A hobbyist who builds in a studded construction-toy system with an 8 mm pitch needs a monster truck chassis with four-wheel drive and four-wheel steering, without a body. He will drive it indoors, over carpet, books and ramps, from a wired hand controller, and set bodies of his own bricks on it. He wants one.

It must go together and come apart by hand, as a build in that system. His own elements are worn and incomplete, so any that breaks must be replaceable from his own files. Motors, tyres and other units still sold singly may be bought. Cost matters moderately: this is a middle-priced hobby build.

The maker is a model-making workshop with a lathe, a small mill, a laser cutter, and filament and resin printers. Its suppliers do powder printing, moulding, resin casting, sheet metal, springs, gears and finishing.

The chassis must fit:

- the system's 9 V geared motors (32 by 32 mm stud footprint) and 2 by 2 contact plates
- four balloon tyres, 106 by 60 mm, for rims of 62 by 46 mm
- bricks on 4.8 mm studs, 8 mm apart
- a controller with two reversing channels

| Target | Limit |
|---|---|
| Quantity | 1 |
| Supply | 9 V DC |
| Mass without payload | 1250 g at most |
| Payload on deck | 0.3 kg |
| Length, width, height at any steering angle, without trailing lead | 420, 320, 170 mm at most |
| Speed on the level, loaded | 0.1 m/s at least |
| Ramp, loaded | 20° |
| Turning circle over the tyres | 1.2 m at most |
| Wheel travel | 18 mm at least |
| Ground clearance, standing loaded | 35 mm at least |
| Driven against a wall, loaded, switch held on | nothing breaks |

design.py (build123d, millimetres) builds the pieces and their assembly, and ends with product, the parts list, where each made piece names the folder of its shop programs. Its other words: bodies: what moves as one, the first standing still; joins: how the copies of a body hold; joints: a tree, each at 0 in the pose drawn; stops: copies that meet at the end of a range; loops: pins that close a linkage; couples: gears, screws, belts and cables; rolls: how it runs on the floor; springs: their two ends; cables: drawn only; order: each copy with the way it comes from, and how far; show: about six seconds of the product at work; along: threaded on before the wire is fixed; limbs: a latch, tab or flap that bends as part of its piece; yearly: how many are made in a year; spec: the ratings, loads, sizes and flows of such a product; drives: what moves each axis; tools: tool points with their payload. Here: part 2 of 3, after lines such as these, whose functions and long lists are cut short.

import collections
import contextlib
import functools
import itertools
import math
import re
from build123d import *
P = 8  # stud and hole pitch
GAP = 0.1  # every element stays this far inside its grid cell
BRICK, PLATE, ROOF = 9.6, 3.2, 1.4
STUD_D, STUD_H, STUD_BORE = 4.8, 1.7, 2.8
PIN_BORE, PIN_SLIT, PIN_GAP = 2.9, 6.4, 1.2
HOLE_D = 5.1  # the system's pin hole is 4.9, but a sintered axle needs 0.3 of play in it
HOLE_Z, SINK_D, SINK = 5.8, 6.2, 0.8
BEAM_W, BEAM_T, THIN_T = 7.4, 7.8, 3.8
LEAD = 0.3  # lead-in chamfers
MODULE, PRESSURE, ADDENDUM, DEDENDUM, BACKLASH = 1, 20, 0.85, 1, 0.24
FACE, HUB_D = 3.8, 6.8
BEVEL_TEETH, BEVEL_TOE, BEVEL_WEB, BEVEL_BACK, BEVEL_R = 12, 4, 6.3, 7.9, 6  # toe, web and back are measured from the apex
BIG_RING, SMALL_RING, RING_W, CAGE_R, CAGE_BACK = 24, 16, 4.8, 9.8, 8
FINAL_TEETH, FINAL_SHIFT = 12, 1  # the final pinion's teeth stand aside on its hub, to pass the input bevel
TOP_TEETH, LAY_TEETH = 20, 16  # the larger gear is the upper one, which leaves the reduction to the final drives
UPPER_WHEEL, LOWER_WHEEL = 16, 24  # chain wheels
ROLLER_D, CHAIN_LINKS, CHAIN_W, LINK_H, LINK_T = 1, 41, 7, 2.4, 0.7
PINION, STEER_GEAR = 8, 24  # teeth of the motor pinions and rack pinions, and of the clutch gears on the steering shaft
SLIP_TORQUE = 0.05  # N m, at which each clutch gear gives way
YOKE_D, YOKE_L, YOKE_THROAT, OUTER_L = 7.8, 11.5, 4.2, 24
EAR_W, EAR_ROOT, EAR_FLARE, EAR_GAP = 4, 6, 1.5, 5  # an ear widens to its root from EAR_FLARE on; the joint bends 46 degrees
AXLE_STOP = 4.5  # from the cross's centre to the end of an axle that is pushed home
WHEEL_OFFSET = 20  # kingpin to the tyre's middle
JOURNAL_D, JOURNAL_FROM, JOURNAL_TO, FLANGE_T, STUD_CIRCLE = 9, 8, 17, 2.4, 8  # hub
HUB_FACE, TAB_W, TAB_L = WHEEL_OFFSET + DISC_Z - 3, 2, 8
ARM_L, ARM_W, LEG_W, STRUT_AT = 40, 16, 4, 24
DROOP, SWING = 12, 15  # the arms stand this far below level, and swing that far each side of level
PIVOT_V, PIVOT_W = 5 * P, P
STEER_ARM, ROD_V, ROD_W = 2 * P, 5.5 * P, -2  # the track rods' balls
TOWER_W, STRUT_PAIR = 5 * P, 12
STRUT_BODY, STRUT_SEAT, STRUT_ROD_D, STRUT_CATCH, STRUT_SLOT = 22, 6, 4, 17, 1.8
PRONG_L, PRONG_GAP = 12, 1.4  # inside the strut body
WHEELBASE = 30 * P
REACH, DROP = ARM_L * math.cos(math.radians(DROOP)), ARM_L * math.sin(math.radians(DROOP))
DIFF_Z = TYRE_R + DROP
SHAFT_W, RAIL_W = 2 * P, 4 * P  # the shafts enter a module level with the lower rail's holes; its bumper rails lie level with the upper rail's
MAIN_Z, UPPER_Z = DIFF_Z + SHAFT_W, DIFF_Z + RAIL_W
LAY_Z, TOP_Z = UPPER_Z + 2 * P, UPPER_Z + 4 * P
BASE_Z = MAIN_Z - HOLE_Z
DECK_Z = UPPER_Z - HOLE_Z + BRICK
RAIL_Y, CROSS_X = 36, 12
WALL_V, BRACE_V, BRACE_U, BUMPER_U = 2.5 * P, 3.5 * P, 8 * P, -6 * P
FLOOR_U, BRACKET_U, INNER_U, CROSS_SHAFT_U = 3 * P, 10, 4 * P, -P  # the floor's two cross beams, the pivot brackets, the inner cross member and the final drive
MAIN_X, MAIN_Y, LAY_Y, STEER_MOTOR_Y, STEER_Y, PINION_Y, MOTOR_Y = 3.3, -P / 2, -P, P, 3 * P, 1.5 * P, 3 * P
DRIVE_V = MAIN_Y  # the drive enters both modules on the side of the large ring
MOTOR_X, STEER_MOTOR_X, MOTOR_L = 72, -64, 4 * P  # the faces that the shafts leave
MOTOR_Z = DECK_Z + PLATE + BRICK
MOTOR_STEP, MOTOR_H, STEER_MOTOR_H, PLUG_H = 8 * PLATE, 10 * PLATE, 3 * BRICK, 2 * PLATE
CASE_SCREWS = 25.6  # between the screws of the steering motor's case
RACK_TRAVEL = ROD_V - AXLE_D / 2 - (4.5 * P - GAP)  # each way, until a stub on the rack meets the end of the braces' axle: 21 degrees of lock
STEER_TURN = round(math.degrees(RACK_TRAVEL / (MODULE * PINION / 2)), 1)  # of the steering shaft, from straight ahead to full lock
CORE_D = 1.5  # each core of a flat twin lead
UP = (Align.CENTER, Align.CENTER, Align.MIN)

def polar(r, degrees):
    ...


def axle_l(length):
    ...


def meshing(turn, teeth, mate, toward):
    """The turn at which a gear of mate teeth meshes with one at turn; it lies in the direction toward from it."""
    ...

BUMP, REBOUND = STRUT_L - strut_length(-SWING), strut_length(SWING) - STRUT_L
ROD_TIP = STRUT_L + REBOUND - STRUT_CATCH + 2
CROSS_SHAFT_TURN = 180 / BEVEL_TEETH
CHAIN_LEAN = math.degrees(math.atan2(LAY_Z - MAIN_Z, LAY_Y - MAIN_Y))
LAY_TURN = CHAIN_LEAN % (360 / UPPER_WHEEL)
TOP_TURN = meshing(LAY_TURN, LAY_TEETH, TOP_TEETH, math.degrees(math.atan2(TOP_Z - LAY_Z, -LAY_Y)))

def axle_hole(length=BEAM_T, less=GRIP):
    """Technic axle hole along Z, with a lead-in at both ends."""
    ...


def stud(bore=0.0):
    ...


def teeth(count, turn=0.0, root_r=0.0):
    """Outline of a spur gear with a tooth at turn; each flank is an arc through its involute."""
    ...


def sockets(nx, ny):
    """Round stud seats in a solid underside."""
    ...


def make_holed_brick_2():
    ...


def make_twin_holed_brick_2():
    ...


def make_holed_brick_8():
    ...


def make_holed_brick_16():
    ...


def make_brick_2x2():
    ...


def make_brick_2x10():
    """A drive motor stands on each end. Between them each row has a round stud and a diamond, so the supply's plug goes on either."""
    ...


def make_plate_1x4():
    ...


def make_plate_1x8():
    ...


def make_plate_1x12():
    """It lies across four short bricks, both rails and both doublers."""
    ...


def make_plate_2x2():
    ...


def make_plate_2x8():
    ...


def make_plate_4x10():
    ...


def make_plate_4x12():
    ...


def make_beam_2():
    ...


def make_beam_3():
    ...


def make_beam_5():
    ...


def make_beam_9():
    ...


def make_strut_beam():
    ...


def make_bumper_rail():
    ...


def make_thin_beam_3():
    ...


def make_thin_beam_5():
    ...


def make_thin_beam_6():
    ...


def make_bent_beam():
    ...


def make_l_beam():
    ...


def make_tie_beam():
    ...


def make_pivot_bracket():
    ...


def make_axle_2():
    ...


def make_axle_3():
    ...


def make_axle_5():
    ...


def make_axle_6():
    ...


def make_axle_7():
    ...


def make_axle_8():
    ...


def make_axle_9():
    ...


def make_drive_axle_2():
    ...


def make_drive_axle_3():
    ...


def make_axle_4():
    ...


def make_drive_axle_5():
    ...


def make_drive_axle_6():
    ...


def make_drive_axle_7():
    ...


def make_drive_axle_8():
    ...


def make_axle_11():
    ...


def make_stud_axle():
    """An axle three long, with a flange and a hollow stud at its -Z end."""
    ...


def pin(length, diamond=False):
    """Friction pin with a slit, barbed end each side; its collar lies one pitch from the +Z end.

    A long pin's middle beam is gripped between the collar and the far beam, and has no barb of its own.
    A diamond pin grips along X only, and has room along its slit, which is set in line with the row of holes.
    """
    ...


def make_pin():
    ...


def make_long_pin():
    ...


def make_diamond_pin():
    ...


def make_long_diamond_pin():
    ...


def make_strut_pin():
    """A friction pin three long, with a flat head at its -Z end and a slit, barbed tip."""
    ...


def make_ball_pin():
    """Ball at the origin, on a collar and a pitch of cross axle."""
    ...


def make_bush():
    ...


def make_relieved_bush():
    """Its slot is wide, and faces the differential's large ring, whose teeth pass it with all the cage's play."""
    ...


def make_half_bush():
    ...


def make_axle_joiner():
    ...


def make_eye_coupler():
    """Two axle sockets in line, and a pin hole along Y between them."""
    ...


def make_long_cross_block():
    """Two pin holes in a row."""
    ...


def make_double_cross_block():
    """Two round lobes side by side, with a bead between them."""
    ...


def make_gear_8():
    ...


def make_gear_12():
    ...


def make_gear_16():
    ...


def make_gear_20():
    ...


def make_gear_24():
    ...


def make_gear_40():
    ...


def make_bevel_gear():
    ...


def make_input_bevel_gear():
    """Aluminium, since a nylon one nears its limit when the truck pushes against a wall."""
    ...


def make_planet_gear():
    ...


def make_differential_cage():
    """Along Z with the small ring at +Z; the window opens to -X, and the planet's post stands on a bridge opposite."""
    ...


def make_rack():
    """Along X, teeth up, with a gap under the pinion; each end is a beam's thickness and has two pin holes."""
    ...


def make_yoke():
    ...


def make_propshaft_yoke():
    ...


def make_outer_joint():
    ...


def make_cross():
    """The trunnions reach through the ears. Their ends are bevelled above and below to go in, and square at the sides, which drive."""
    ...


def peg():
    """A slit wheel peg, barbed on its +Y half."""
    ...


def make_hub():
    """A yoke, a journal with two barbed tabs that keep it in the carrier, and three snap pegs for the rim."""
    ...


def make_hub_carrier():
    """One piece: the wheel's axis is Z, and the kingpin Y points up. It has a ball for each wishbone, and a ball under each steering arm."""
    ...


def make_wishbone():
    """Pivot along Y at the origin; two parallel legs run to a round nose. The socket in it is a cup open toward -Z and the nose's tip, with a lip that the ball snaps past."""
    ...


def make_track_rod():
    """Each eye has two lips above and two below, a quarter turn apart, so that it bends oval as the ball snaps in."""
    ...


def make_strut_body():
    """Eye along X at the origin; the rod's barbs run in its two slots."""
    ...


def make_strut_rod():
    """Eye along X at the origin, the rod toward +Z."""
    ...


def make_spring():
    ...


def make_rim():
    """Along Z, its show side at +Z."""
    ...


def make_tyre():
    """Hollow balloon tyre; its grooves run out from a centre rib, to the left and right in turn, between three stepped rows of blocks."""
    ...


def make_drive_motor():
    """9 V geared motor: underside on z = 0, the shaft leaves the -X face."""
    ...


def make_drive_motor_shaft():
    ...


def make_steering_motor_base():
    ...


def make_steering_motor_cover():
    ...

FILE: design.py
def make_steering_motor_can():
    """The motor that shows through the clear cover, with the bearing boss, ribs and vents of its end cap, and the four long screws that close the case."""
    cap = Plane.YZ.offset(-14).shift_origin((-14, 0, 2 * PLATE + 9.3))
    with BuildPart() as part:
        with BuildSketch(cap):
            Circle(11.5)
            Rectangle(23, 18.6, mode=Mode.INTERSECT)
        extrude(amount=13)
        with BuildSketch(cap):
            Circle(10.8)
            Rectangle(23, 15, mode=Mode.INTERSECT)
            Circle(2.4, mode=Mode.SUBTRACT)
            with Locations((-3.4, 5), (3.4, 5)):
                Rectangle(0.8, P, mode=Mode.SUBTRACT)
            with Locations((0, 4)):
                Rectangle(6.8, 0.8, mode=Mode.SUBTRACT)
        extrude(amount=0.8, mode=Mode.SUBTRACT)
        with BuildSketch(cap):
            with PolarLocations(4.6, 2, 215):
                SlotOverall(3.4, 1, rotation=90)
            with PolarLocations(6.8, 2, 25):
                Circle(0.6)
        extrude(amount=2, mode=Mode.SUBTRACT)
        with BuildSketch(Plane.XY.offset(2 * PLATE)):
            Rectangle(27.6, 27.6)
            Rectangle(14, 20, align=(Align.MIN, Align.CENTER), mode=Mode.SUBTRACT)
        extrude(amount=0.4)
        with Locations((0, 0, 2 * PLATE)), GridLocations(CASE_SCREWS, CASE_SCREWS, 2, 2):
            Cylinder(0.9, 18, align=UP)
    return part.part


def make_steering_motor_gearbox():
    """The frame and the wheels of the motor's own reduction, and its thermistor."""
    with BuildPart() as part:
        with BuildSketch(Plane.YZ.offset(-1)):
            with Locations((0, 2 * PLATE + 9.9)):
                RectangleRounded(26, 19, 2)
        extrude(amount=1.5)
        with Locations(*[Location((0.5, y, 2 * PLATE + 13), (0, 90, 0)) for y in (-6, 6)]):
            Cylinder(2, 5.4, align=UP)
            with Locations((0, 0, 1.2), (0, 0, 3.9)):
                Cylinder(5.8, 1.5, align=UP)
        with Locations(Location((3.4, -12.2, 2 * PLATE + 3.8), (90, 0, 0))):
            Cylinder(3.2, 1.2)
    return part.part


def make_steering_motor_output():
    with BuildPart() as part:
        Cylinder(4, 9.3, align=(Align.CENTER, Align.CENTER, Align.MAX))
        with Locations((0, 0, -P / 2)):
            add(axle_hole(), mode=Mode.SUBTRACT)
    return part.part


def make_clutch_gear():
    """A 24-tooth gear on a closed drum with four pips; the hub slips inside it."""
    with BuildPart() as part:
        extrude(teeth(STEER_GEAR), amount=FACE / 2, both=True)
        Cylinder(MODULE * STEER_GEAR / 2 - 2.4, BEAM_T - 1)
        with Locations((0, 0, BEAM_T / 2 - 0.5), (0, 0, 0.5 - BEAM_T / 2)), PolarLocations(6.6, 4, 45):
            Cylinder(1.6, 0.8, mode=Mode.SUBTRACT)
        Cylinder(HUB_D / 2, BEAM_T)
        add(axle_hole(), mode=Mode.SUBTRACT)
    return part.part


def make_lead_plug():
    """9 V contact plate, 2 x 2 hollow studs, with a seam between its cap and its base."""
    side = 2 * P - 2 * GAP
    with BuildPart() as part:
        Box(side, side, PLUG_H, align=UP)
        with BuildSketch(Plane.XY.offset(PLATE / 2)):
            Rectangle(side, side)
            Rectangle(side - 2 * LEAD, side - 2 * LEAD, mode=Mode.SUBTRACT)
        extrude(amount=LEAD, mode=Mode.SUBTRACT)
        with Locations((0, 0, PLUG_H)), GridLocations(P, P, 2, 2):
            add(stud(STUD_BORE))
        add(sockets(2, 2), mode=Mode.SUBTRACT)
    return part.part


def make_chain():
    """Link chain for module 1 gears: the narrow end of each link clips into the fork of the next."""
    pins = chain_pins()
    with BuildPart() as part:
        for outside, mates in ((CHAIN_W / 2, pins[1:] + pins[:1]), (CHAIN_W / 2 - LINK_T, pins[-1:] + pins[:-1])):
            with BuildSketch(Plane.XY.offset(outside - LINK_T), Plane.XY.offset(-outside)):
                for at, mate in zip(pins, mates):
                    with Locations(Location(at + (mate - at) * 0.1, math.degrees(math.atan2((mate - at).Y, (mate - at).X)))):
                        SlotCenterToCenter(0.5, LINK_H)
            extrude(amount=LINK_T)
        with Locations(*pins):
            Cylinder(ROLLER_D / 2, CHAIN_W - LINK_T)
    return part.part


def chain_pins():
    """Roller centres: in the tooth gaps of both wheels, and evenly along the two runs."""
    centre, wrap = Vector(LAY_Y - MAIN_Y, LAY_Z - MAIN_Z), []
    for at, count, turn, toward, rollers in ((Vector(), LOWER_WHEEL, 0, CHAIN_LEAN + 180, 13), (centre, UPPER_WHEEL, LAY_TURN, CHAIN_LEAN, 8)):
        step = 360 / count
        first = turn + step * (round((toward - turn) / step - (rollers - 1) / 2 - 0.5) + 0.5)
        wrap.append([at + Vector(polar(MODULE * count / 2 + 0.2, first + k * step)) for k in range(rollers)])
    free = (CHAIN_LINKS - sum(map(len, wrap))) // 2
    return [at for a, b in (wrap, wrap[::-1]) for at in a + [a[-1] + (b[0] - a[-1]) * (k / (free + 1)) for k in range(1, free + 1)]]


# Building it: each call of put() places one copy, and is one step of the assembly

X, Y, Z = Vector(1, 0, 0), Vector(0, 1, 0), Vector(0, 0, 1)
places, bodies, joins, benches, stacked = {}, {"frame": []}, [], [[]], []
joints, loops, couples, stops, springs, limbs, wheels = [], [], [], [], [], [], []


def seat(point, axis=Z, x=None, turn=0):
    """Where a piece lies whose Z is axis; its X lies level unless it is given."""
    x = x or (Y if abs(axis.X) > 0.99 else X)
    return Plane(origin=point, x_dir=x, z_dir=axis).location * Rot(0, 0, turn)


def moves(way):
    return {"path": way} if isinstance(way, list) else {"from": way.normalized(), "travel": round(way.length, 1)} if way else {}


def put(piece, place, way=None, body="frame", press=(), snap=(), **step):
    """way: the move from its place outward, or a list of moves."""
    places.setdefault(piece, []).append(place)
    name = f"{piece}-{len(places[piece])}"
    bodies.setdefault(body, []).append(name)
    joins.extend([[name, other, "press"] for other in press] + [[name, other, "snap"] for other in snap])
    benches[-1].append({"put": [name], **moves(way), **step})
    return name


def together(count):
    """The last steps are one: the parts of a bought unit."""
    names = [name for step in benches[-1][-count:] for name in step["put"]]
    benches[-1][-count:] = [{**benches[-1][-count], "put": names}]


@contextlib.contextmanager
def aside(group, way):
    """What is put within is built on the side, and goes in as one."""
    benches.append([])
    yield
    steps = benches.pop()
    benches[-1] += [{"group": group, "steps": steps}, {"put": ["@" + group], **moves(way)}]


def stack(piece, x, y, z, across=False, way=Z * 20, size=None):
    """A studded element, pressed to those that it meets above and below."""
    numbers = [int(n) for n in re.findall(r"\d+", piece)]
    wide, long, high = size or (*([1] + numbers)[-2:], PLATE if "late" in piece else BRICK)
    dx, dy = (wide, long) if across else (long, wide)
    met = [name for name, ox, oy, oz, odx, ody, top in stacked
           if min(abs(z - top), abs(z + high - oz)) < GAP and abs(x - ox) < (dx + odx) * P / 2 - 1 and abs(y - oy) < (dy + ody) * P / 2 - 1]
    name = put(piece, Location((x, y, z), 90 * across), way, press=met)
    stacked.append((name, x, y, z, dx, dy, z + high))
    return name


def hinge(name, on, at, axis, **more):
    joints.append({"name": name, "type": "hinge", "on": on, "moves": name, "at": at, "axis": axis, **more})


def mesh(follows, drive, ratio, wheel, pinion):
    couples.append({"follows": follows, "drive": drive, "ratio": ratio, "between": [wheel, pinion]})


def springy(copy, what, low, high, root, axis, angle):
    """A pair of limbs that bend as the copy is snapped in: one lies between low and high, the other half a turn about Z."""
    piece, number = copy.split("-")
    for side, turn, flip in (("a", 0, (1, 1, 1)), ("b", 180, (-1, -1, 1))):
        place = places[piece][int(number) - 1] * Rot(0, 0, turn)
        limbs.append({"name": f"{piece} {number} {what} {side}", "of": copy, "range": [0, angle], "at": (place * Pos(root)).position,
                      "axis": Axis((0, 0, 0), axis).located(place).direction,
                      "box": [[pick(a * m, b * m) for a, b, m in zip(low, high, flip)] for pick in (min, max)]})
    return limbs[-1]["name"]


EAR = "ear", (EAR_GAP / 2 - GAP, -EAR_ROOT / 2 - GAP, -EAR_W), (YOKE_D / 2 + GAP, EAR_ROOT / 2 + GAP, YOKE_THROAT), ((EAR_GAP + YOKE_D) / 4, 0, YOKE_THROAT), -Y, 5.5
TAB = "tab", (-TAB_W / 2 - GAP, 2, YOKE_THROAT - GAP), (TAB_W / 2 + GAP, JOURNAL_D, YOKE_THROAT + TAB_L), (0, JOURNAL_D / 2 - 1, YOKE_THROAT + TAB_L), -X, 4.5
PRONG = "prong", (PRONG_GAP / 2 - GAP, -P / 2, ROD_TIP - PRONG_L), (P / 2, P / 2, ROD_TIP + GAP), ((PRONG_GAP + STRUT_ROD_D) / 4, 0, ROD_TIP - PRONG_L), -Y, 3.2
TIP = "tip", (PIN_GAP / 2 - GAP, -P / 2, axle_l(3) / 2 - PIN_SLIT), (P / 2, P / 2, axle_l(3) / 2 + GAP), ((PIN_GAP + HOLE_D) / 4, 0, axle_l(3) / 2 - PIN_SLIT), -Y, 3


def reach(length, *aside):
    """How far a jointed shaft reaches along x whose axle of that length is pushed home in both yokes, when it also steps aside."""
    return math.sqrt((axle_l(length) + 2 * AXLE_STOP) ** 2 - sum(step**2 for step in aside))


def cardan(name, first, last, a, b, axis, pin, length, to_hub=False, piece="Yoke", kind="Axle"):
    """A shaft of an axle of that kind and length with a universal joint at a and at b, from body first to body last; both of these turn about axis.

    pin is the way the first yoke's ears lie. Gives the two outer yokes; on a half shaft the hub's own ears are the last.
    """
    run = (b - a).normalized()
    other = run.cross(pin).normalized()
    back = other.cross(axis).normalized()
    middle = a + run * (AXLE_STOP + axle_l(length) / 2)

    def first_yoke():
        yoke = put(piece, seat(a, -axis, pin), body=first)
        put("Cross", seat(a, pin.cross(other), pin), axis * 12, f"{name} first cross")
        return yoke

    start = None if to_hub else first_yoke()
    near = put(piece, seat(a, run, other), run * 12, name)
    shaft = put(f"{kind} {length}", seat(middle, run, other), run * 12, name, press=[near])
    far = put("Outer joint" if to_hub else piece, seat(b, -run, other), run * 16, name, press=[shaft])
    put("Cross", seat(b, other.cross(back), other), run * 12, f"{name} second cross")
    if to_hub:
        with aside(f"{name} inner joint", -run * 12):
            start = first_yoke()
    for yoke in (start, far):
        springy(yoke, *EAR)
    hinge(f"{name} first cross", first, a, pin)
    hinge(name, f"{name} first cross", a, other)
    hinge(f"{name} second cross", name, b, other)
    loops.extend({"between": [f"{name} second cross", last], "at": b + back * ear * (EAR_GAP + 1) / 2, "axis": back} for ear in (-1, 1))
    return start, None if to_hub else put(piece, seat(b, axis, back), axis * 12, last)

def build_ladder():
    """Lower rails and doublers, two courses of plates, the upper rails, and the two cross members with their towers."""
    first, second, upper = BASE_Z + BRICK, BASE_Z + BRICK + PLATE, UPPER_Z - HOLE_Z
    rails, doublers, towers = {}, {}, {}
    stack("Plate 1x12", -CROSS_X, 0, first, across=True, way=None)
    for side in (-1, 1):
        doublers[side] = stack("Holed brick 8", 0, side * (RAIL_Y + P), BASE_Z, way=-Z * 20)
        rails[side] = stack("Holed brick 16", 0, side * RAIL_Y, BASE_Z, way=-Z * 20)
    stack("Plate 1x12", CROSS_X, 0, first, across=True)
    for end in (-1, 1):
        for y in (-3 * P, -P, P, 3 * P):
            stack("Twin holed brick 2", end * CROSS_X, y, BASE_Z, across=True, way=-Z * 20)
        for y in (-2 * P, 0, 2 * P):
            stack("Brick 2x2", end * 2 * P, y, BASE_Z - BRICK, way=-Z * 20)
        stack("Plate 1x8", end * CROSS_X, 0, second, across=True)
    for side in (-1, 1):
        for x in (-3 * P, 0, 3 * P):
            stack("Plate 2x2", x, side * (RAIL_Y + P / 2), first)
        stack("Plate 2x8", 0, side * (RAIL_Y + P / 2), second)
        for x, z in itertools.product((-6 * P, 6 * P), (first, second)):
            stack("Plate 1x4", x, side * RAIL_Y, z)
        high = [stack("Holed brick 8", 0, side * y, upper) for y in (RAIL_Y, RAIL_Y + P)]
        out = Y * side
        for end in (-1, 1):
            rails[end, side] = stack("Holed brick 8", end * 8 * P, side * RAIL_Y, upper)
            piece, lands = ("Long pin", X) if end < 0 else ("Long diamond pin", Z)
            pins = [put(piece, seat(Vector(end * x, side * (RAIL_Y + P), z), out, lands), out * 30, snap=[rail], press=[doubler])
                    for x, z, rail, doubler in ((2 * P, UPPER_Z, *high), (3 * P, MAIN_Z, rails[side], doublers[side]))]
            put("L beam", seat(Vector(end * 2 * P, side * (RAIL_Y + 2 * P), MAIN_Z), -Y * end, X * end), out * 20, snap=pins)
    for x in (-CROSS_X, CROSS_X):
        towers[x, UPPER_Z] = stack("Holed brick 8", x, 0, upper, across=True)
        for z in (DECK_Z, DECK_Z + PLATE):
            stack("Plate 1x8", x, 0, z, across=True)
        towers[x, LAY_Z] = stack("Holed brick 8", x, 0, LAY_Z - HOLE_Z, across=True)
        for k in (2, 1):
            stack("Grey plate 1x4", x, 0, TOP_Z - HOLE_Z - k * PLATE, across=True)
        stack("Grey holed brick 2", x, 0, TOP_Z - HOLE_Z, across=True)
    return rails, towers


def build_transfer_case():
    """The shafts between the towers, and the jointed shafts that leave them. Gives the ends that the modules meet."""
    def on(y, z, turn=0):
        return lambda x: seat(Vector(x, y, z), X, turn=turn)

    twin, clear, ends = (-P / 2, P / 2), CROSS_X + P, {}
    main, lay, steer = on(MAIN_Y, MAIN_Z), on(LAY_Y, LAY_Z, LAY_TURN), on(STEER_Y, LAY_Z)
    motor = on(STEER_MOTOR_Y, LAY_Z, meshing(0, STEER_GEAR, PINION, 180))
    low = [put("Gear 24", main(x), -Z * 30, "main shaft") for x in twin]
    main_shaft = put("Drive axle 8", main(MAIN_X), X * 70, "main shaft", press=low)
    for end, _ in ENDS:
        put("Half bush", main(end * (CROSS_X + 6)), X * end * 20, "main shaft", press=[main_shaft])
    put("Bush", main(CROSS_X + 1.5 * P), X * 20, "main shaft", press=[main_shaft])
    x = MAIN_X - axle_l(8) / 2 - P / 2
    ends[-1, "drive"] = put("Eye coupler", main(x), -X * 20, "main shaft", press=[main_shaft]), WHEELBASE / 2 + x - P / 2
    high = [put("Gear 16", lay(x), Z * 40, "layshaft") for x in twin]
    layshaft = put("Drive axle 5", lay(P / 2), -X * 50, "layshaft", press=high)
    ends["lay gear"] = put("Gear 16", lay(clear), X * 20, "layshaft", press=[layshaft])
    chains = [put("Chain", seat(Vector(x, MAIN_Y, MAIN_Z), X), in_place="wound") for x in twin]  # laid round its wheels and clipped shut
    hinge("main shaft", "frame", Vector(0, MAIN_Y, MAIN_Z), X)
    hinge("layshaft", "frame", Vector(0, LAY_Y, LAY_Z), X)
    couples.extend({"follows": "main shaft", "drive": "layshaft", "between": pair, "belt": chain} for *pair, chain in zip(low, high, chains))

    pinions = [put("Gear 8", motor(x), Z * 40, "steering motor") for x in twin]
    ends["steering motor"] = motor, pinions
    gears = [put("Clutch gear", steer(x), [Y * 2.5, Z * 40], "steering shaft") for x in twin]
    shaft = put("Axle 7", steer(0), X * 60, "steering shaft", press=gears)
    hinge("steering motor", "frame", Vector(STEER_MOTOR_X, STEER_MOTOR_Y, LAY_Z), X)
    hinge("steering shaft", "frame", Vector(0, STEER_Y, LAY_Z), X, range=[-STEER_TURN, STEER_TURN])
    mesh("steering motor", "steering shaft", -STEER_GEAR / PINION, pinions[0], gears[0])
    for end, title in ENDS:
        put("Half bush", steer(end * (CROSS_X + 6)), X * end * 20, "steering shaft", press=[shaft])
        with aside(f"{title} steering link", X * end * 12):
            a, step = Vector(end * (axle_l(7) / 2 + AXLE_STOP), STEER_Y, LAY_Z), (PINION_Y - STEER_Y, MAIN_Z - LAY_Z)
            b = a + (end * reach(5, *step), *step)
            yoke, last = cardan(f"{title} steering link", "steering shaft", f"{title} pinion", a, b, X * end, Y, 5)
        joins.append([yoke, shaft, "press"])
        ends[end, "steering"] = last, WHEELBASE / 2 - abs(b.X) - AXLE_STOP
    with aside("rear propshaft", X * 12):
        a, step = Vector(MAIN_X + axle_l(8) / 2 + AXLE_STOP, MAIN_Y, MAIN_Z), -DRIVE_V - MAIN_Y
        b = a + (reach(2, step), step, 0)
        yoke, last = cardan("rear propshaft", "main shaft", "rear input", a, b, X, Z, 2, piece="Propshaft yoke", kind="Drive axle")
    joins.append([yoke, main_shaft, "press"])
    ends[1, "drive"] = last, WHEELBASE / 2 - b.X - AXLE_STOP
    return ends


class Module:
    """One end of the truck. The rear module is the front one turned about; only the steering shaft enters on its other side."""

    def __init__(self, end, title):
        self.end, self.title = end, title
        self.U, self.V = -X * end, -Y * end
        self.brackets, self.braces, self.rails, self.cheeks, self.stubs = {}, {}, {}, {}, {}
        self.keyed = collections.defaultdict(list)
        self.outriggers, self.hubs = [], []
        self.inner = self.rack = self.crown = self.bevel = self.pinion = None
        self.pinion_v = -end * PINION_Y

    def at(self, u, v, w):
        return Vector(self.end * WHEELBASE / 2, 0, DIFF_Z) + self.U * u + self.V * v + Z * w

    def lengthwise(self, u, v, w, x=None):
        return seat(self.at(u, v, w), self.U, x or self.V)

    def crosswise(self, u, v, w, x=None, turn=0):
        return seat(self.at(u, v, w), self.V, x or Z, turn)

    def upright(self, u, v, w, x=None):
        return seat(self.at(u, v, w), Z, x or self.V)

    def string(self, piece, u, v, w, x=None, way=Z * 30, **held):
        """A piece that the cross axle at u and w will be pushed through."""
        self.keyed[u, w].append(put(piece, self.crosswise(u, v, w, x), way, **held))
        return self.keyed[u, w][-1]

    def cross_axle(self, length, u, w):
        return put(f"Axle {length}", self.crosswise(u, 0, w), self.V * 80, press=self.keyed.pop((u, w)))

    def floor(self):
        """Two cross beams, with the double blocks, pivot brackets and joiners that are strung between them."""
        U, V, out = self.U, self.V, -self.U * 60
        self.inner, pins = put("Beam 9", self.lengthwise(FLOOR_U, 0, -P)), []
        for side in (-1, 1):
            def bracket(way, *held):
                return put("Pivot bracket", seat(self.at(way * BRACKET_U, side * PIVOT_V, -P), U * side, V * side), out, press=held)

            def block(way, *held):
                return self.string("Double cross block", way * 2 * P, side * BRACE_V, 0, -Z, out, press=held)

            def pin(way, **held):
                return put("Long pin", seat(self.at(way * 2 * P, side * 4 * P, -P), U * way, Z), out, **held)

            tie, near = put("Axle 7", self.lengthwise(0, side * 3 * P, -P), out), pin(1, snap=[self.inner])
            block(1, near)
            self.brackets[side] = [bracket(1, tie, near)]
            put("Axle joiner" if self.end < 0 else "Grey axle joiner", self.lengthwise(0, side * 3 * P, -P), out, press=[tie])
            self.brackets[side].append(bracket(-1, tie))
            pins.append(pin(-1, press=[block(-1), self.brackets[side][1]]))
        put("Beam 9", self.lengthwise(-FLOOR_U, 0, -P), -U * 20, snap=pins)

    def inner_member(self):
        """Two double blocks between the floor's beam and a short one, and the row of standing blocks and braces on their axle. Gives that axle, and the outer blocks."""
        U, V, pins, posts = self.U, self.V, [], {}
        for side in (-1, 1):
            pair = [put("Long pin" if side * v == -P else "Long diamond pin", seat(self.at(INNER_U, side * v, -P), -U, Z), U * 12, snap=[self.inner]) for v in (P, 2 * P)]
            self.string("Double cross block", INNER_U, side * 1.5 * P, 0, -Z, U * 20, press=pair)
            self.string("Long cross block", INNER_U, side * P / 2, 0)
            posts[side] = self.string("Long cross block", INNER_U, side * WALL_V, 0)
            self.braces[side] = put("Bent beam", seat(self.at(BRACE_U, side * BRACE_V, SHAFT_W), -V, Z), Z * 30)
            pins += pair
        put("Beam 5", self.lengthwise(INNER_U + P, 0, -P), U * 12, snap=pins)
        self.keyed[INNER_U, 0] += self.braces.values()
        return self.cross_axle(9, INNER_U, 0), posts

    def walls(self):
        """On each side the bumper's bent beam, and on it a post and the L beam that bears the cross shaft; between them two standing blocks and two bushes."""
        U, V = self.U, self.V
        for side, name in ((-1, "first"), (1, "second")):
            out = V * side

            def pin(w, way, held):
                return put("Pin", seat(self.at(CROSS_SHAFT_U, side * (WALL_V + P / 2), w), out, Z), way * 12, snap=[held])

            with aside(f"{self.title} {name} wall", Z * 50):
                bent = put("Bent beam", seat(self.at(BUMPER_U + 2 * P, side * WALL_V, 0), -V, U))
                post = put("Beam 3", self.crosswise(CROSS_SHAFT_U, side * BRACE_V, P), out * 12, snap=[pin(0, out, bent)])
                bearing = put("L beam", seat(self.at(CROSS_SHAFT_U, side * WALL_V, P), V, -U), -out * 12, snap=[pin(P, -out, post)])
            for at, name in (((2 * P, 0), bent), ((BUMPER_U, RAIL_W), bent), ((CROSS_SHAFT_U, RAIL_W), bearing)):
                self.keyed[at].append(name)
            self.string("Relieved bush" if side < 0 else "Bush", 2 * P, side * 1.5 * P, 0)
            self.string("Long cross block", 2 * P, side * P / 2, 0)
        for u in (-2 * P, 2 * P):
            self.cross_axle(8, u, 0)

    def steering_rack(self, stop, posts):
        """The rack slides between the standing blocks, on two thin beams at each end, and under two pins. A thin link at each end carries a track rod's ball and a stop."""
        U, V, body = self.U, self.V, f"{self.title} rack"
        with aside(body, Z * 50):
            self.rack = put("Rack", self.upright(FLOOR_U, 0, P, Y), body=body)
            for side in (-1, 1):
                pins = [put(piece, self.upright(FLOOR_U, side * v, P / 2, lands), -Z * 12, body, snap=[self.rack]) for piece, v, lands in (("Pin", ROD_V - 2 * P, V), ("Diamond pin", ROD_V - P, U))]
                feet = [put("Thin beam 5", self.upright(FLOOR_U, side * (ROD_V - 2 * P), w), -Z * 12, body, **{how: pins}) for w, how in ((P / 4, "press"), (-P / 4, "snap"))]
                peg = put("Axle 2", self.upright(FLOOR_U, side * ROD_V, P / 2), Z * 20, body, press=feet)
                link = put("Thin beam 3", self.upright(FLOOR_U, side * ROD_V, ROD_W + P, U), Z * 12, body, press=[peg])
                stub = put("Axle 2", self.upright(INNER_U, side * ROD_V, P / 2), Z * 20, body, press=[link])
                ball = put("Ball pin", self.upright(STEER_ARM, side * ROD_V, ROD_W), -Z * 12, body, press=[link])
                put("Half bush", self.upright(STEER_ARM, side * ROD_V, ROD_W + 1.5 * P), Z * 12, body, press=[ball])
                stops.append({"joint": body, "at": -side * RACK_TRAVEL, "between": [stub, stop]})
        for side, post in posts.items():
            put("Pin", self.lengthwise(INNER_U - P / 2, side * WALL_V, SHAFT_W), -U * 10, snap=[post])
        joints.append({"name": body, "type": "slide", "on": "frame", "moves": body, "at": self.at(FLOOR_U, 0, P), "axis": V, "range": [-RACK_TRAVEL, RACK_TRAVEL]})
        self.pinion = put("Gear 8", self.lengthwise(FLOOR_U, self.pinion_v, SHAFT_W), Z * 20, f"{self.title} pinion")

    def final_drive(self, body):
        """Differential, cross shaft and the input bevel of that body, between the two walls."""
        U, V, t = self.U, self.V, self.title
        cross_shaft, cage = f"{t} cross shaft", f"{t} differential"

        def on_shaft(piece, v, way=Z * 30, **held):
            return put(piece, self.crosswise(CROSS_SHAFT_U, v, SHAFT_W, turn=CROSS_SHAFT_TURN), way, cross_shaft, **held)

        with aside(cage, Z * 50):
            case = put("Differential cage", self.crosswise(0, 0, 0), body=cage)
            planet = put("Planet gear", seat(self.at(0, 0, 0), Z, V, 180 / BEVEL_TEETH), -Z * 25, f"{t} planet")
            suns = {side: put("Bevel gear", seat(self.at(0, 0, 0), V * side, Z), -Z * 25, f"{self.corner(side)} shaft") for side in (-1, 1)}
        for side in (-1, 1):
            shaft = f"{self.corner(side)} shaft"
            self.stubs[side] = put("Axle 4", self.crosswise(0, side * (PIVOT_V - AXLE_STOP - axle_l(4) / 2), 0), V * side * 40, shaft, press=[suns[side]])
            put("Half bush", self.crosswise(0, side * (WALL_V + 6), 0), V * side * 20, shaft, press=[self.stubs[side]])
        gear = on_shaft("Gear 12", -1.5 * P, U * CROSS_SHAFT_U + Z * SHAFT_W)
        self.crown = on_shaft("Input bevel gear", DRIVE_V)
        on_shaft("Drive axle 8", 0, V * 70, press=[gear, on_shaft("Half bush", 0.75 * P), on_shaft("Bush", 1.5 * P)])
        self.bevel = put("Input bevel gear", self.lengthwise(CROSS_SHAFT_U, DRIVE_V, SHAFT_W), [U * 4, Z * 30], body)
        hinge(cross_shaft, "frame", self.at(CROSS_SHAFT_U, 0, SHAFT_W), V)
        hinge(cage, "frame", self.at(0, 0, 0), V)
        hinge(f"{t} planet", cage, self.at(0, 0, P), Z)
        for side in (-1, 1):
            hinge(f"{self.corner(side)} shaft", cage, self.at(0, side * P, 0), V)
        mesh(cross_shaft, body, self.end, self.crown, self.bevel)
        mesh(cage, cross_shaft, -FINAL_TEETH / BIG_RING, case, gear)
        mesh(f"{t} planet", f"{self.corner(-1)} shaft", 1, planet, suns[-1])
        mesh(f"{self.corner(1)} shaft", f"{t} planet", -1, suns[1], planet)

    def shafts(self, body, drive_end, steering_end):
        """The drive and the steering enter through the inner cross member; their axles end at those values of u. Gives both axles."""
        U, t = self.U, self.title
        pinion_body, (piece, length) = f"{t} pinion", ("Axle 11", 11) if self.end < 0 else ("Drive axle 7", 7)
        thrust = put("Half bush", self.lengthwise(P / 4, DRIVE_V, SHAFT_W), Z * 30, body)
        self.string("Long cross block", P, DRIVE_V, RAIL_W, -Z)
        for u, side in itertools.product((2 * P, INNER_U), (-1, 1)):
            self.string("Long cross block", u, side * PINION_Y, RAIL_W, -Z)
        self.string("Bush", 2 * P, 0, RAIL_W)
        drive = put(piece, self.lengthwise(drive_end - axle_l(length) / 2, DRIVE_V, SHAFT_W), U * 50, body, press=[thrust])  # the input bevels slide on their axles, each between a half bush and the other's teeth
        steering = put("Axle 5", self.lengthwise(steering_end - axle_l(5) / 2, self.pinion_v, SHAFT_W), U * 40, pinion_body, press=[self.pinion])
        put("Half bush", self.lengthwise(INNER_U + 6, self.pinion_v, SHAFT_W), U * 20, pinion_body, press=[steering])
        if self.end > 0:
            put("Bush", self.lengthwise(INNER_U + P, DRIVE_V, SHAFT_W), U * 20, body, press=[drive])
            hinge(body, "frame", self.at(FLOOR_U, DRIVE_V, SHAFT_W), X)
        hinge(pinion_body, "frame", self.at(FLOOR_U, self.pinion_v, SHAFT_W), U)
        mesh(f"{t} rack", pinion_body, math.radians(MODULE * PINION / 2), self.rack, self.pinion)
        return drive, steering

    def corner(self, side):
        return f"{self.title} {'left' if side * self.end > 0 else 'right'}"

    def strut_tower(self):
        """The strut beam between four double blocks, and at each end two thin cheeks that reach out to the struts."""
        U = self.U
        with aside(f"{self.title} strut tower", Z * 30):
            pins = {}
            for side in (-1, 1):
                block = self.string("Double cross block", -P, side * 1.5 * P, RAIL_W, Z, U * 12)
                pins[side] = [put(piece, seat(self.at(0, side * v, TOWER_W), -U, Z), U * 12, snap=[block]) for piece, v in (("Long pin", P), ("Long diamond pin", 2 * P))]
            beam = put("Strut beam", self.lengthwise(0, 0, TOWER_W), U * 20, press=pins[-1] + pins[1])
            for side in (-1, 1):
                self.string("Double cross block", P, side * 1.5 * P, RAIL_W, Z, U * 12, snap=pins[side])
                pegs = [put("Axle 2", self.lengthwise(0, side * v, TOWER_W), U * 20, press=[beam]) for v in (3 * P, 4 * P)]
                self.cheeks[side] = [put("Thin beam 3", self.lengthwise(way * STRUT_PAIR / 2, side * (PIVOT_V - P), TOWER_W), U * way * 8, press=pegs) for way in (-1, 1)]

    def bulkhead(self):
        """Closes the nose between the bumper rails: two thin beams across on two double blocks, a row of four upright beams, and a second tier of beams across.

        At the rear, the second tier's outer places go to the posts of the lead deck. Gives the pins that the rails snap onto.
        """
        U, u, low, row, hangers = self.U, -3 * P, RAIL_W - P, (-1.5 * P, -P / 2, P / 2, 1.5 * P), {}
        with aside(f"{self.title} bulkhead", Z * 30):
            beams = [put("Thin beam 6", self.lengthwise(u - ahead, 0, low), U * 8) for ahead in (1.25 * P, 0.75 * P)]
            pins = {v: put("Pin" if v == -P / 2 else "Diamond pin", self.lengthwise(u - P / 2, v, low, Z), U * 12, press=beams) for v in row}
            for v in row:
                upright = put("Beam 2", self.lengthwise(u, v, low + P / 2, Z), U * 12, snap=[pins[v]])
                pins[v] = put("Pin", self.lengthwise(u + P / 2, v, RAIL_W), U * 12, snap=[upright])
            for v in (-P, P) if self.end < 0 else (0,):
                put("Beam 2", self.lengthwise(u + P, v, RAIL_W), U * 12, snap=[pins[v - P / 2], pins[v + P / 2]])
            if self.end > 0:
                self.outriggers = [(put("Beam 3", self.lengthwise(u + P, v, RAIL_W + P, Z), U * 12, snap=[pins[v]]), v) for v in (row[0], row[-1])]
            for side in (-1, 1):
                peg = put("Axle 3", self.lengthwise(u, side * WALL_V, low), U * 12, press=beams)
                put("Black half bush", self.lengthwise(u - P / 4, side * WALL_V, low), U * 20, press=[peg])
                block = put("Double cross block", self.lengthwise(u + P / 2, side * WALL_V, low, Z), U * 20, press=[peg])
                hangers[side] = [("Pin", block, u), ("Diamond pin", block, u + P)]
        return {side: [put(piece, self.crosswise(at, side * (WALL_V + P / 2), RAIL_W), self.V * side * 12, snap=[block]) for piece, block, at in pair] for side, pair in hangers.items()}

    def bumper_rails(self, pins):
        """A long rail on each side, and the axles that run through both and through all that stands between them."""
        for side in (-1, 1):
            self.rails[side] = put("Bumper rail", self.crosswise(0, side * BRACE_V, RAIL_W, self.U), self.V * side * 20, snap=pins[side])
        self.cross_axle(8, BUMPER_U, RAIL_W)
        for length, u in ((8, INNER_U), (8, 2 * P), (8, P), (9, CROSS_SHAFT_U)):
            self.keyed[u, RAIL_W] += self.rails.values()
            shaft = self.cross_axle(length, u, RAIL_W)
        for side in (-1, 1):
            put("Half bush", self.crosswise(CROSS_SHAFT_U, side * (BRACE_V + 6), RAIL_W), self.V * side * 12, press=[shaft])

    def build(self, rails, ends):
        body = "main shaft" if self.end < 0 else "rear input"
        (coupling, drive_end), (yoke, steering_end) = ends[self.end, "drive"], ends[self.end, "steering"]
        with aside(f"{self.title} module", -self.U * 70):
            self.floor()
            stop, posts = self.inner_member()
            self.walls()
            self.steering_rack(stop, posts)
            self.final_drive(body)
            drive, steering = self.shafts(body, drive_end, steering_end)
            self.strut_tower()
            self.bumper_rails(self.bulkhead())
        joins.extend(([drive, coupling, "press"], [steering, yoke, "press"]))
        for side in (-1, 1):
            self.tie_in(side, rails[-self.end * side], rails[self.end, -self.end * side])
            self.suspend(side)

    def tie_in(self, side, lower, upper):
        """Four pins through the frame's side hold brace and bumper rail inside it, and a tie beam outside."""
        out = self.V * side
        holes = (("Long diamond pin", BRACE_U, SHAFT_W, self.U, lower, self.braces), ("Long diamond pin", BRACE_U, RAIL_W, Z, upper, self.braces),
                 ("Long pin", BRACE_U - P, RAIL_W, Z, upper, self.rails), ("Long diamond pin", INNER_U + P, RAIL_W, Z, upper, self.rails))
        pins = [put(piece, seat(self.at(u, side * RAIL_Y, w), out, lands), out * 30, snap=[inside[side]], press=[brick]) for piece, u, w, lands, brick, inside in holes]
        put("Tie beam", seat(self.at(BRACE_U, side * (RAIL_Y + P), RAIL_W), -self.V, -self.U), out * 20, snap=pins)

    def suspend(self, side):
        """Half shaft, wishbones, carrier, struts, track rod and wheel of one corner."""
        U, out, c, rack_body = self.U, self.V * side, self.corner(side), f"{self.title} rack"
        arm = out * (REACH / ARM_L) - Z * (DROP / ARM_L)
        inner = self.at(0, side * PIVOT_V, 0)
        kingpin, lift = inner + arm * ARM_L, out.cross(Z)
        foot, head = inner + Z * PIVOT_W + arm * STRUT_AT, self.at(0, side * PIVOT_V, TOWER_W)
        rise, travel, pairs = (head - foot).normalized(), [DROOP - SWING, DROOP + SWING], {}

        def strut(which, u):
            name, low, high = f"{c} {which}", foot + U * u, head + U * u
            with aside(name, rise * 20):
                tube = put("Strut body", seat(low, rise, U), body=f"{name} slide")
                coil = put("Spring", seat(low + rise * STRUT_BODY, rise), rise * 25, name)
                pairs[which] = [tube, springy(put("Strut rod", seat(high, -rise, U), rise * 35, name), *PRONG)]
            hinge(name, "frame", high, X)
            joints.append({"name": f"{name} slide", "type": "slide", "on": name, "moves": f"{name} slide", "at": low + rise * STRUT_BODY, "axis": rise, "range": [-REBOUND, BUMP]})
            loops.append({"between": [f"{name} slide", f"{c} upper arm"], "at": low, "axis": X})
            springs.append({"copy": coil, "from": [f"{name} slide", low + rise * STRUT_BODY], "to": [name, high - rise * STRUT_SEAT]})

        with aside(f"{c} corner", out * 50):
            put("Hub carrier", seat(kingpin, out, -lift), body=f"{c} carrier")
            hub = put("Hub", seat(kingpin, out, Z), out * 25, f"{c} wheel")
            springy(hub, *TAB)
            with aside(f"{c} half shaft", -out * 12):
                yoke, _ = cardan(f"{c} half shaft", f"{c} shaft", f"{c} wheel", inner, kingpin, out, Z, 3, to_hub=True, piece="Propshaft yoke", kind="Drive axle")
            arms = [put("Wishbone", seat(inner + Z * w, lift.cross(arm) * w, arm), [-arm * 4.5, Z * w * 3], f"{c} {level} arm") for w, level in ((-PIVOT_W, "lower"), (PIVOT_W, "upper"))]
            strut("inner strut", 0)
            strut("outer strut", -STRUT_PAIR)
            springy(put("Strut pin", seat(foot - U * P / 2, U, arm), -U * 30, f"{c} upper arm", snap=arms[1:]), *TIP)
        joins.append([yoke, self.stubs[side], "press"])
        for w in (-PIVOT_W, PIVOT_W):
            put("Axle 3", self.lengthwise(0, side * PIVOT_V, w), -U * 45, press=self.brackets[side])
        hinge(f"{c} lower arm", "frame", inner - Z * PIVOT_W, lift, range=travel, holds_by="load", lifted=True)
        hinge(f"{c} upper arm", "frame", inner + Z * PIVOT_W, lift)
        joints.append({"name": f"{c} carrier", "type": "ball", "on": f"{c} lower arm", "moves": f"{c} carrier", "at": kingpin - Z * PIVOT_W, "axis": Z, "range": [-2 * SWING, 2 * SWING]})
        loops.append({"type": "ball", "between": [f"{c} upper arm", f"{c} carrier"], "at": kingpin + Z * PIVOT_W})
        hinge(f"{c} wheel", f"{c} carrier", kingpin + out * (JOURNAL_FROM + JOURNAL_TO) / 2, Y)

        put("Stud axle", self.lengthwise(-P / 2 - GAP, side * PIVOT_V, TOWER_W), -U * 30, press=self.cheeks[side])
        stops.extend({"joint": f"{c} {which} slide", "at": at, "between": pair} for which, pair in pairs.items() for at in (-REBOUND, BUMP))
        stops.extend({"joint": f"{c} lower arm", "at": at, "between": pairs["inner strut"]} for at in travel)

        start, finish = self.at(STEER_ARM, side * ROD_V, ROD_W), kingpin + U * STEER_ARM + Z * ROD_W
        run = (finish - start).normalized()
        normal = lift.cross(run)
        put("Track rod", seat(start, normal, run), -normal * 12, f"{c} track rod")
        joints.append({"name": f"{c} track rod", "type": "ball", "on": rack_body, "moves": f"{c} track rod", "at": start, "axis": run, "range": [-35, 35]})
        loops.append({"type": "ball", "between": [f"{c} track rod", f"{c} carrier"], "at": finish})
        self.hubs.append((c, hub, places["Hub"][-1] * Pos(0, 0, WHEEL_OFFSET), out))


def build_ties(towers):
    """Two upright beams hold the top shaft down against its gear, which would lift the towers off their studs."""
    def pin(piece, x, y, z, held, *middle, lands=Y):
        return put(piece, seat(Vector(x, y, z), X if x > 0 else -X, lands), X * math.copysign(20, x), snap=[held], press=middle)

    def tie(x, *pins):
        put("Beam 5", seat(Vector(x, 0, LAY_Z), X, Z), X * math.copysign(12, x), snap=pins)

    face = CROSS_X + P / 2
    tie(-face - P / 2, *[pin("Pin", -face, 0, z, towers[-CROSS_X, z]) for z in (UPPER_Z, LAY_Z)])
    spacer = put("Beam 3", seat(Vector(face + P / 2, 0, UPPER_Z), X), X * 12, snap=[pin("Diamond pin", face, y, UPPER_Z, towers[CROSS_X, UPPER_Z], lands=Z) for y in (-P, P)])
    tie(face + 1.5 * P, pin("Long pin", face + P / 2, 0, UPPER_Z, towers[CROSS_X, UPPER_Z], spacer))


def build_drive(lay_gear, towers):
    """The platform ahead of the rear axle, both drive motors and the top shaft, which is two axles and a joiner."""
    def top(at):
        return seat(Vector(at, 0, TOP_Z), X, turn=TOP_TURN)

    x, drives, pinions = MOTOR_X + MOTOR_L / 2, [], []
    build_ties(towers)
    with aside("drive platform", Z * 40):
        stack("Plate 4x10", x, 0, DECK_Z, across=True, way=None)
        for dx in (-P, P):
            stack("Brick 2x10", x + dx, 0, DECK_Z + PLATE, across=True)
        stack("Brick 2x2", x - P, 0, MOTOR_Z)
        for dx in (-1.5 * P, -0.5 * P):
            stack("Holed brick 2", x + dx, 0, MOTOR_Z + BRICK, across=True)
        for k in (0, 1):
            stack("Plate 2x2", x - P, 0, MOTOR_Z + 2 * BRICK + k * PLATE)
        for k, plug in enumerate(("Supply lead plug", "Lead plug", "Lead plug")):  # the supply and both motors' leads meet stud on stud, on the platform's last row
            stack(plug, x + 2 * P, 0, MOTOR_Z + k * PLUG_H, size=(2, 2, PLUG_H))
        for side, title in ((-1, "left motor"), (1, "right motor")):
            turn = meshing(TOP_TURN, 40, PINION, 90 - 90 * side)
            with aside(title, Z * 40):
                case = stack("Drive motor", x, side * MOTOR_Y, MOTOR_Z, way=None, size=(4, 4, MOTOR_H))
                rotor = put("Drive motor shaft", seat(Vector(MOTOR_X + GAP, side * MOTOR_Y, TOP_Z), -X, turn=-turn), body=title)
                together(2)
                pinions.append(put("Gear 8", seat(Vector(MOTOR_X - P / 2, side * MOTOR_Y, TOP_Z), X, turn=turn), -X * 12, title, press=[rotor]))
            put("Lead plug", Pos(x - P, side * MOTOR_Y, MOTOR_Z + MOTOR_STEP), Z * 20, press=[case])
            hinge(title, "frame", Vector(MOTOR_X, side * MOTOR_Y, TOP_Z), X)
            drives.append({"joint": title, "by": [case, rotor], "rated": 0.0225, "peak": 0.06, "speed": 360 * 6})
        stack("Plate 2x8", x + P, 0, MOTOR_Z + MOTOR_H, across=True)
        with aside("top shaft", -X * 20):
            shaft = put("Drive axle 6", top(8 * P), body="top shaft")
            joiner = put("Pale axle joiner", top(5 * P), -X * 12, "top shaft", press=[shaft])
            for at in (6.5 * P, 7.5 * P):
                put("Bush", top(at), X * 45, "top shaft", press=[shaft])
            wheel = put("Gear 40", top(MOTOR_X - P / 2), X * 25, "top shaft", press=[shaft])
    gear = put("Gear 20", top(CROSS_X + P), [Vector(0, -LAY_Y, TOP_Z - LAY_Z) / 6, Z * 30], "top shaft")
    put("Drive axle 8", top(P), -X * 70, "top shaft", press=[gear, joiner])
    hinge("top shaft", "frame", Vector(CROSS_X, 0, TOP_Z), X)
    mesh("top shaft", "left motor", -PINION / 40, wheel, pinions[0])
    mesh("right motor", "top shaft", -40 / PINION, pinions[1], wheel)
    mesh("layshaft", "top shaft", -TOP_TEETH / LAY_TEETH, lay_gear, gear)
    return drives


def build_steering_motor(on_shaft, pinions):
    """The front deck, and the motor on it with its shaft."""
    x, z, body = STEER_MOTOR_X - MOTOR_L / 2, DECK_Z + PLATE, "steering motor"
    stack("Plate 4x12", x, 0, DECK_Z, across=True)
    with aside(body, Z * 40):
        base = stack("Steering motor base", x, STEER_MOTOR_Y, z, way=None, size=(4, 4, 2 * PLATE))
        cover = put("Steering motor cover", Pos(x, STEER_MOTOR_Y, z))
        put("Steering motor can", Pos(x, STEER_MOTOR_Y, z))
        put("Steering motor gearbox", Pos(x, STEER_MOTOR_Y, z))
        output = put("Steering motor output", on_shaft(STEER_MOTOR_X - GAP), body=body)
        together(5)
        shaft = put("Axle 6", on_shaft(STEER_MOTOR_X + 2 * P), X * 12, body, press=[output])
        joiner = put("Grey axle joiner", on_shaft(-3 * P), X * 12, body, press=[shaft])
    put("Axle 5", on_shaft(-P / 2), [X * 42, Y * 6, Z * 40], body, press=[*pinions, joiner])
    put("Supply lead plug", Pos(x - P, STEER_MOTOR_Y, z + STEER_MOTOR_H), Z * 20, press=[cover])
    geared = STEER_GEAR / PINION
    return [{"joint": "steering shaft", "by": [base, output], "rated": 0.0225 * geared, "peak": 2 * SLIP_TORQUE, "speed": 460 * 6 / geared}]


def build_lead_deck(rear):
    """A small deck behind the rear struts, on which the spare lead is bundled."""
    u, w = -3 * P, RAIL_W + 2 * P
    x, z = rear.at(u, 0, 0).X, DIFF_Z + w - HOLE_Z
    for post, v in rear.outriggers:
        pin = put("Pin", rear.lengthwise(u + P / 2, v, w), X * 12, snap=[post])
        joins.append([stack("Pale twin holed brick 2", x, -math.copysign(P, v), z, across=True, way=[X * 8.1, Z * 20]), pin, "snap"])
    stack("Plate 2x8", x + P / 2, 0, z + BRICK, across=True)
    for side in (-1, 1):
        stack("Pale twin holed brick 2", x, side * 3 * P, z, across=True, way=[-Z * 2, X * 24, Z * 30])


def twin_lead(*points, flat=Y, twist=0):
    """The two cores of a flat lead through points; flat is the way they lie side by side at the start, and they twist by so many degrees on the way."""
    points, cores = [Vector(point) for point in points], ([], [])
    for before, at, after in zip(points[:1] + points, points, points[1:] + points[-1:]):
        heading = ((at - before) / max((at - before).length, 1) + (after - at) / max((after - at).length, 1)).normalized()
        flat = (flat - heading * flat.dot(heading)).normalized()
        for core, side in zip(cores, (-1, 1)):
            core.append(["frame", at + flat * side * CORE_D / 2, heading])
        flat = flat.rotate(Axis((0, 0, 0), heading), twist / (len(points) - 1))
    return [{"d": CORE_D, "finish": "black rubber", "through": core} for core in cores]

def lashing(at, wide, high):
    """Two turns of twist tie about a line along Y."""
    turns = [(polar(wide, 60 * k)[0], k / 4 - 1.5, polar(high, 60 * k)[1]) for k in range(13)]
    return {"d": 1, "finish": "black rubber", "through": [["frame", at + turn, Vector(turn[2] * -wide / high, 0, turn[0] * high / wide).normalized()] for turn in turns]}


def build_leads(rear):
    """Both channels run from the motors to a hank on the rear deck. They leave it lashed to the bumper axle, which takes the tether's pull."""
    lower, upper, left, right, supply, steering = (place.position + Z * PLUG_H / 2 for place in places["Lead plug"] + places["Supply lead plug"])
    face, tie, bumper = P - GAP, rear.at(-4 * P, 4.5 * P, 8 * P), rear.at(BUMPER_U, 0, RAIL_W)
    passes = itertools.product((-3.2, 0, 3.2), (-2.4, -0.8, 0.8, 2.4))

    def hank(*tips):
        points = []
        for tip in map(Vector, tips):
            (dx, dz), wide = next(passes), tip.cross(Z).normalized() * 6
            points += [tie + (dx, 0, dz), tie + tip * 0.68 + wide, tie + tip, tie + tip * 0.68 - wide]
        dx, dz = next(passes)
        return [*points, tie + (dx, 0, dz)]

    def trailing(dz):
        return [bumper + (x, y, z + dz) for x, y, z in ((-1, -20, 28), (1, -13, 12), (0, -6, 4.3), (0, 0, 3.9), (3, 8, 4.6), (14, 17, 6), (28, 22 + dz, 7), (42, 32, 7), (56, 44 - 2 * dz, 6), (70, 58 - 5 * dz, 2))]

    # The plugs on the motors face each other, so the two in the stack face opposite ways too: both motors then have the same polarity
    to_front = [left + point for point in ((0, face, 0), (-1, 15.5, 0), (1.5, 20, 1), (5.5, 22.5, 0.5), (8.5, 23.5, -2), (10.5, 24.5, -8.5), (12.5, 24.5, -11))]
    to_back = [right + point for point in ((0, -face, 0), (1.5, -15, 0), (6.5, -19, 1.5), (22, -22, 1), (35.5, -27, 4), (43.5, -24.5, -3), (45, -22.5, -10), (41.5, -23, -16), (37.5, -24, -18.5))]
    over = [steering + point for point in ((face, 0, 0), (20, 0, 1), (40, 6, 3), (85, 18, -1), (118, 22, 1), (144, 22, 8), (168, 21, 16), (188, 20, 17), (215, 19, 9), (238, 12, 0), (243, -14, -2))]
    return [
        *twin_lead(*over, *hank((-9, -12, -32), (-6, 58, -2), (10, -20, -5)), *trailing(0)),
        *twin_lead(*to_front, upper - X * face, flat=X),
        *twin_lead(*to_back, lower + X * face, flat=X, twist=180),
        *twin_lead(supply + X * face, supply + (21, 0, 0), supply + (24.5, -11.5, 2.5), supply + (24, -40.5, 7), tie + (-10, -14, -1),
                   *hank((4, 50, 3), (-4, -16, -20), (6, 24, 21), (-4, -24, -5)), *trailing(1.6)),
        lashing(tie, 6.2, 5),
        lashing(bumper + Z * 2.2, 4.2, 5.3),
    ]


ENDS = ((-1, "front"), (1, "rear"))
rails, towers = build_ladder()
ends = build_transfer_case()
modules = [Module(*end) for end in ENDS]
for module in modules:
    module.build(rails, ends)
drives = build_drive(ends["lay gear"], towers) + build_steering_motor(*ends["steering motor"])
build_lead_deck(modules[1])
for corner, hub, place, out in [hub for module in modules for hub in module.hubs]:
    with aside(f"{corner} wheel", out * 40):
        rim = put("Rim", place, body=f"{corner} wheel")
        wheels.append([f"{corner} wheel", put("Tyre", place, out * 60, f"{corner} wheel", press=[rim])])
    joins.append([rim, hub, "snap"])


def copies(piece, make):
    shape = make()
    return [place * shape for place in places[piece]]


if __name__ == "__main__":
    assembly = Compound(children=[
        *copies("Axle 2", make_axle_2),  # Axle 2
        *copies("Axle 3", make_axle_3),  # Axle 3
        *copies("Axle 4", make_axle_4),  # Axle 4
        *copies("Axle 5", make_axle_5),  # Axle 5
        *copies("Axle 6", make_axle_6),  # Axle 6
        *copies("Axle 7", make_axle_7),  # Axle 7
        *copies("Axle 8", make_axle_8),  # Axle 8
        *copies("Axle 9", make_axle_9),  # Axle 9
        *copies("Axle 11", make_axle_11),  # Axle 11
        *copies("Axle joiner", make_axle_joiner),  # Axle joiner
        *copies("Grey axle joiner", make_axle_joiner),  # Grey axle joiner
        *copies("Pale axle joiner", make_axle_joiner),  # Pale axle joiner
        *copies("Ball pin", make_ball_pin),  # Ball pin
        *copies("Beam 2", make_beam_2),  # Beam 2
        *copies("Beam 3", make_beam_3),  # Beam 3
        *copies("Beam 5", make_beam_5),  # Beam 5
        *copies("Beam 9", make_beam_9),  # Beam 9
        *copies("Bent beam", make_bent_beam),  # Bent beam
        *copies("Bevel gear", make_bevel_gear),  # Bevel gear
        *copies("Input bevel gear", make_input_bevel_gear),  # Input bevel gear
        *copies("Brick 2x2", make_brick_2x2),  # Brick 2x2
        *copies("Brick 2x10", make_brick_2x10),  # Brick 2x10
        *copies("Bumper rail", make_bumper_rail),  # Bumper rail
        *copies("Bush", make_bush),  # Bush
        *copies("Chain", make_chain),  # Chain
        *copies("Clutch gear", make_clutch_gear),  # Clutch gear
        *copies("Cross", make_cross),  # Cross
        *copies("Diamond pin", make_diamond_pin),  # Diamond pin
        *copies("Differential cage", make_differential_cage),  # Differential cage
        *copies("Double cross block", make_double_cross_block),  # Double cross block
        *copies("Drive axle 2", make_drive_axle_2),  # Drive axle 2
        *copies("Drive axle 3", make_drive_axle_3),  # Drive axle 3
        *copies("Drive axle 5", make_drive_axle_5),  # Drive axle 5
        *copies("Drive axle 6", make_drive_axle_6),  # Drive axle 6
        *copies("Drive axle 7", make_drive_axle_7),  # Drive axle 7
        *copies("Drive axle 8", make_drive_axle_8),  # Drive axle 8
        *copies("Drive motor", make_drive_motor),  # Drive motor
        *copies("Drive motor shaft", make_drive_motor_shaft),  # Drive motor shaft
        *copies("Eye coupler", make_eye_coupler),  # Eye coupler
        *copies("Gear 8", make_gear_8),  # Gear 8
        *copies("Gear 12", make_gear_12),  # Gear 12
        *copies("Gear 16", make_gear_16),  # Gear 16
        *copies("Gear 20", make_gear_20),  # Gear 20
        *copies("Gear 24", make_gear_24),  # Gear 24
        *copies("Gear 40", make_gear_40),  # Gear 40
        *copies("Half bush", make_half_bush),  # Half bush
        *copies("Black half bush", make_half_bush),  # Black half bush
        *copies("Holed brick 2", make_holed_brick_2),  # Holed brick 2
        *copies("Grey holed brick 2", make_holed_brick_2),  # Grey holed brick 2
        *copies("Holed brick 8", make_holed_brick_8),  # Holed brick 8
        *copies("Holed brick 16", make_holed_brick_16),  # Holed brick 16
        *copies("Hub", make_hub),  # Hub
        *copies("Hub carrier", make_hub_carrier),  # Hub carrier
        *copies("L beam", make_l_beam),  # L beam
        *copies("Lead plug", make_lead_plug),  # Lead plug
        *copies("Supply lead plug", make_lead_plug),  # Supply lead plug
        *copies("Long cross block", make_long_cross_block),  # Long cross block
        *copies("Long diamond pin", make_long_diamond_pin),  # Long diamond pin
        *copies("Long pin", make_long_pin),  # Long pin
        *copies("Outer joint", make_outer_joint),  # Outer joint
        *copies("Pin", make_pin),  # Pin
        *copies("Pivot bracket", make_pivot_bracket),  # Pivot bracket
        *copies("Planet gear", make_planet_gear),  # Planet gear
        *copies("Grey plate 1x4", make_plate_1x4),  # Grey plate 1x4
        *copies("Plate 1x4", make_plate_1x4),  # Plate 1x4
        *copies("Plate 1x8", make_plate_1x8),  # Plate 1x8
        *copies("Plate 1x12", make_plate_1x12),  # Plate 1x12
        *copies("Plate 2x2", make_plate_2x2),  # Plate 2x2
        *copies("Plate 2x8", make_plate_2x8),  # Plate 2x8
        *copies("Plate 4x10", make_plate_4x10),  # Plate 4x10
        *copies("Plate 4x12", make_plate_4x12),  # Plate 4x12
        *copies("Propshaft yoke", make_propshaft_yoke),  # Propshaft yoke
        *copies("Rack", make_rack),  # Rack
        *copies("Relieved bush", make_relieved_bush),  # Relieved bush
        *copies("Rim", make_rim),  # Rim
        *copies("Spring", make_spring),  # Spring
        *copies("Steering motor base", make_steering_motor_base),  # Steering motor base
        *copies("Steering motor can", make_steering_motor_can),  # Steering motor can
        *copies("Steering motor cover", make_steering_motor_cover),  # Steering motor cover
        *copies("Steering motor gearbox", make_steering_motor_gearbox),  # Steering motor gearbox
        *copies("Steering motor output", make_steering_motor_output),  # Steering motor output
        *copies("Strut beam", make_strut_beam),  # Strut beam
        *copies("Strut body", make_strut_body),  # Strut body
        *copies("Strut pin", make_strut_pin),  # Strut pin
        *copies("Strut rod", make_strut_rod),  # Strut rod
        *copies("Stud axle", make_stud_axle),  # Stud axle
        *copies("Thin beam 3", make_thin_beam_3),  # Thin beam 3
        *copies("Thin beam 5", make_thin_beam_5),  # Thin beam 5
        *copies("Thin beam 6", make_thin_beam_6),  # Thin beam 6
        *copies("Tie beam", make_tie_beam),  # Tie beam
        *copies("Track rod", make_track_rod),  # Track rod
        *copies("Twin holed brick 2", make_twin_holed_brick_2),  # Twin holed brick 2
        *copies("Pale twin holed brick 2", make_twin_holed_brick_2),  # Pale twin holed brick 2
        *copies("Tyre", make_tyre),  # Tyre
        *copies("Wishbone", make_wishbone),  # Wishbone
        *copies("Yoke", make_yoke),  # Yoke
    ])

BLACK, GREY, PALE, YELLOW = "#111114 plastic", "#76766e plastic", "#c3c7c8 plastic", "#f2d21e plastic"
POM, ALUMINIUM = "acetal (POM)", "aluminium 6061-T6"


def printed(folder, finish):
    return {"folder": folder, "material": "PA12", "finish": finish}


def anodised(folder):
    return {"folder": folder, "material": ALUMINIUM, "finish": "#111114 anodised"}


# The drive is reduced 12 to 1, and the tyres slip (0.73 N m with the payload) before the motors stall.
# The last 2 to 1 is at the differentials, which spares the propshafts and the bevel pairs.
WHEEL_TURN = 360 * (40 / PINION) * (LAY_TEETH / TOP_TEETH) * (LOWER_WHEEL / UPPER_WHEEL) * (BIG_RING / FINAL_TEETH)  # of a drive motor, for one turn of the wheels
STEERING_MOTOR = "9 V geared motor, clear case, 460 rpm, 0.58 A stalled, with thermistor"
DRIVE_MOTOR = "9 V geared mini motor, 360 rpm, 0.36 A stalled, with thermistor"


def pose(drive, steer=0, lifted=()):
    corners = [module.corner(side) for module in modules for side in (-1, 1)]
    return {"left motor": drive, "steering shaft": steer, **{f"{corner} lower arm": (DROOP + SWING - 1) * (corner in lifted) for corner in corners}}


product = {
    "name": "Technic monster truck chassis",
    "yearly": 1,  # a hobbyist's one-off, so its elements are sintered and not moulded
    "pieces": {
        "Axle 2": printed("axle_2", BLACK),
        "Axle 3": printed("axle_3", BLACK),
        "Axle 5": printed("axle_5", BLACK),
        "Axle 6": printed("axle_6", BLACK),
        "Axle 7": printed("axle_7", BLACK),
        "Axle 8": printed("axle_8", BLACK),
        "Axle 9": printed("axle_9", BLACK),
        "Axle joiner": printed("axle_joiner", BLACK),
        "Grey axle joiner": printed("axle_joiner", GREY),
        "Pale axle joiner": printed("axle_joiner", PALE),
        "Ball pin": printed("ball_pin", BLACK),
        "Beam 2": printed("beam_2", BLACK),
        "Beam 3": printed("beam_3", BLACK),
        "Beam 5": printed("beam_5", BLACK),
        "Beam 9": printed("beam_9", BLACK),
        "Bent beam": printed("bent_beam", GREY),
        "Bevel gear": printed("bevel_gear", PALE),
        "Brick 2x2": printed("brick_2x2", BLACK),
        "Brick 2x10": printed("brick_2x10", BLACK),
        "Bumper rail": printed("bumper_rail", BLACK),
        "Bush": printed("bush", PALE),
        "Cross": printed("cross", PALE),
        "Diamond pin": printed("diamond_pin", BLACK),
        "Differential cage": printed("differential_cage", GREY),
        "Double cross block": printed("double_cross_block", BLACK),
        "Eye coupler": printed("eye_coupler", PALE),
        "Gear 8": printed("gear_8", PALE),
        "Gear 12": printed("gear_12", PALE),
        "Gear 16": printed("gear_16", PALE),
        "Gear 20": printed("gear_20", PALE),
        "Gear 24": printed("gear_24", PALE),
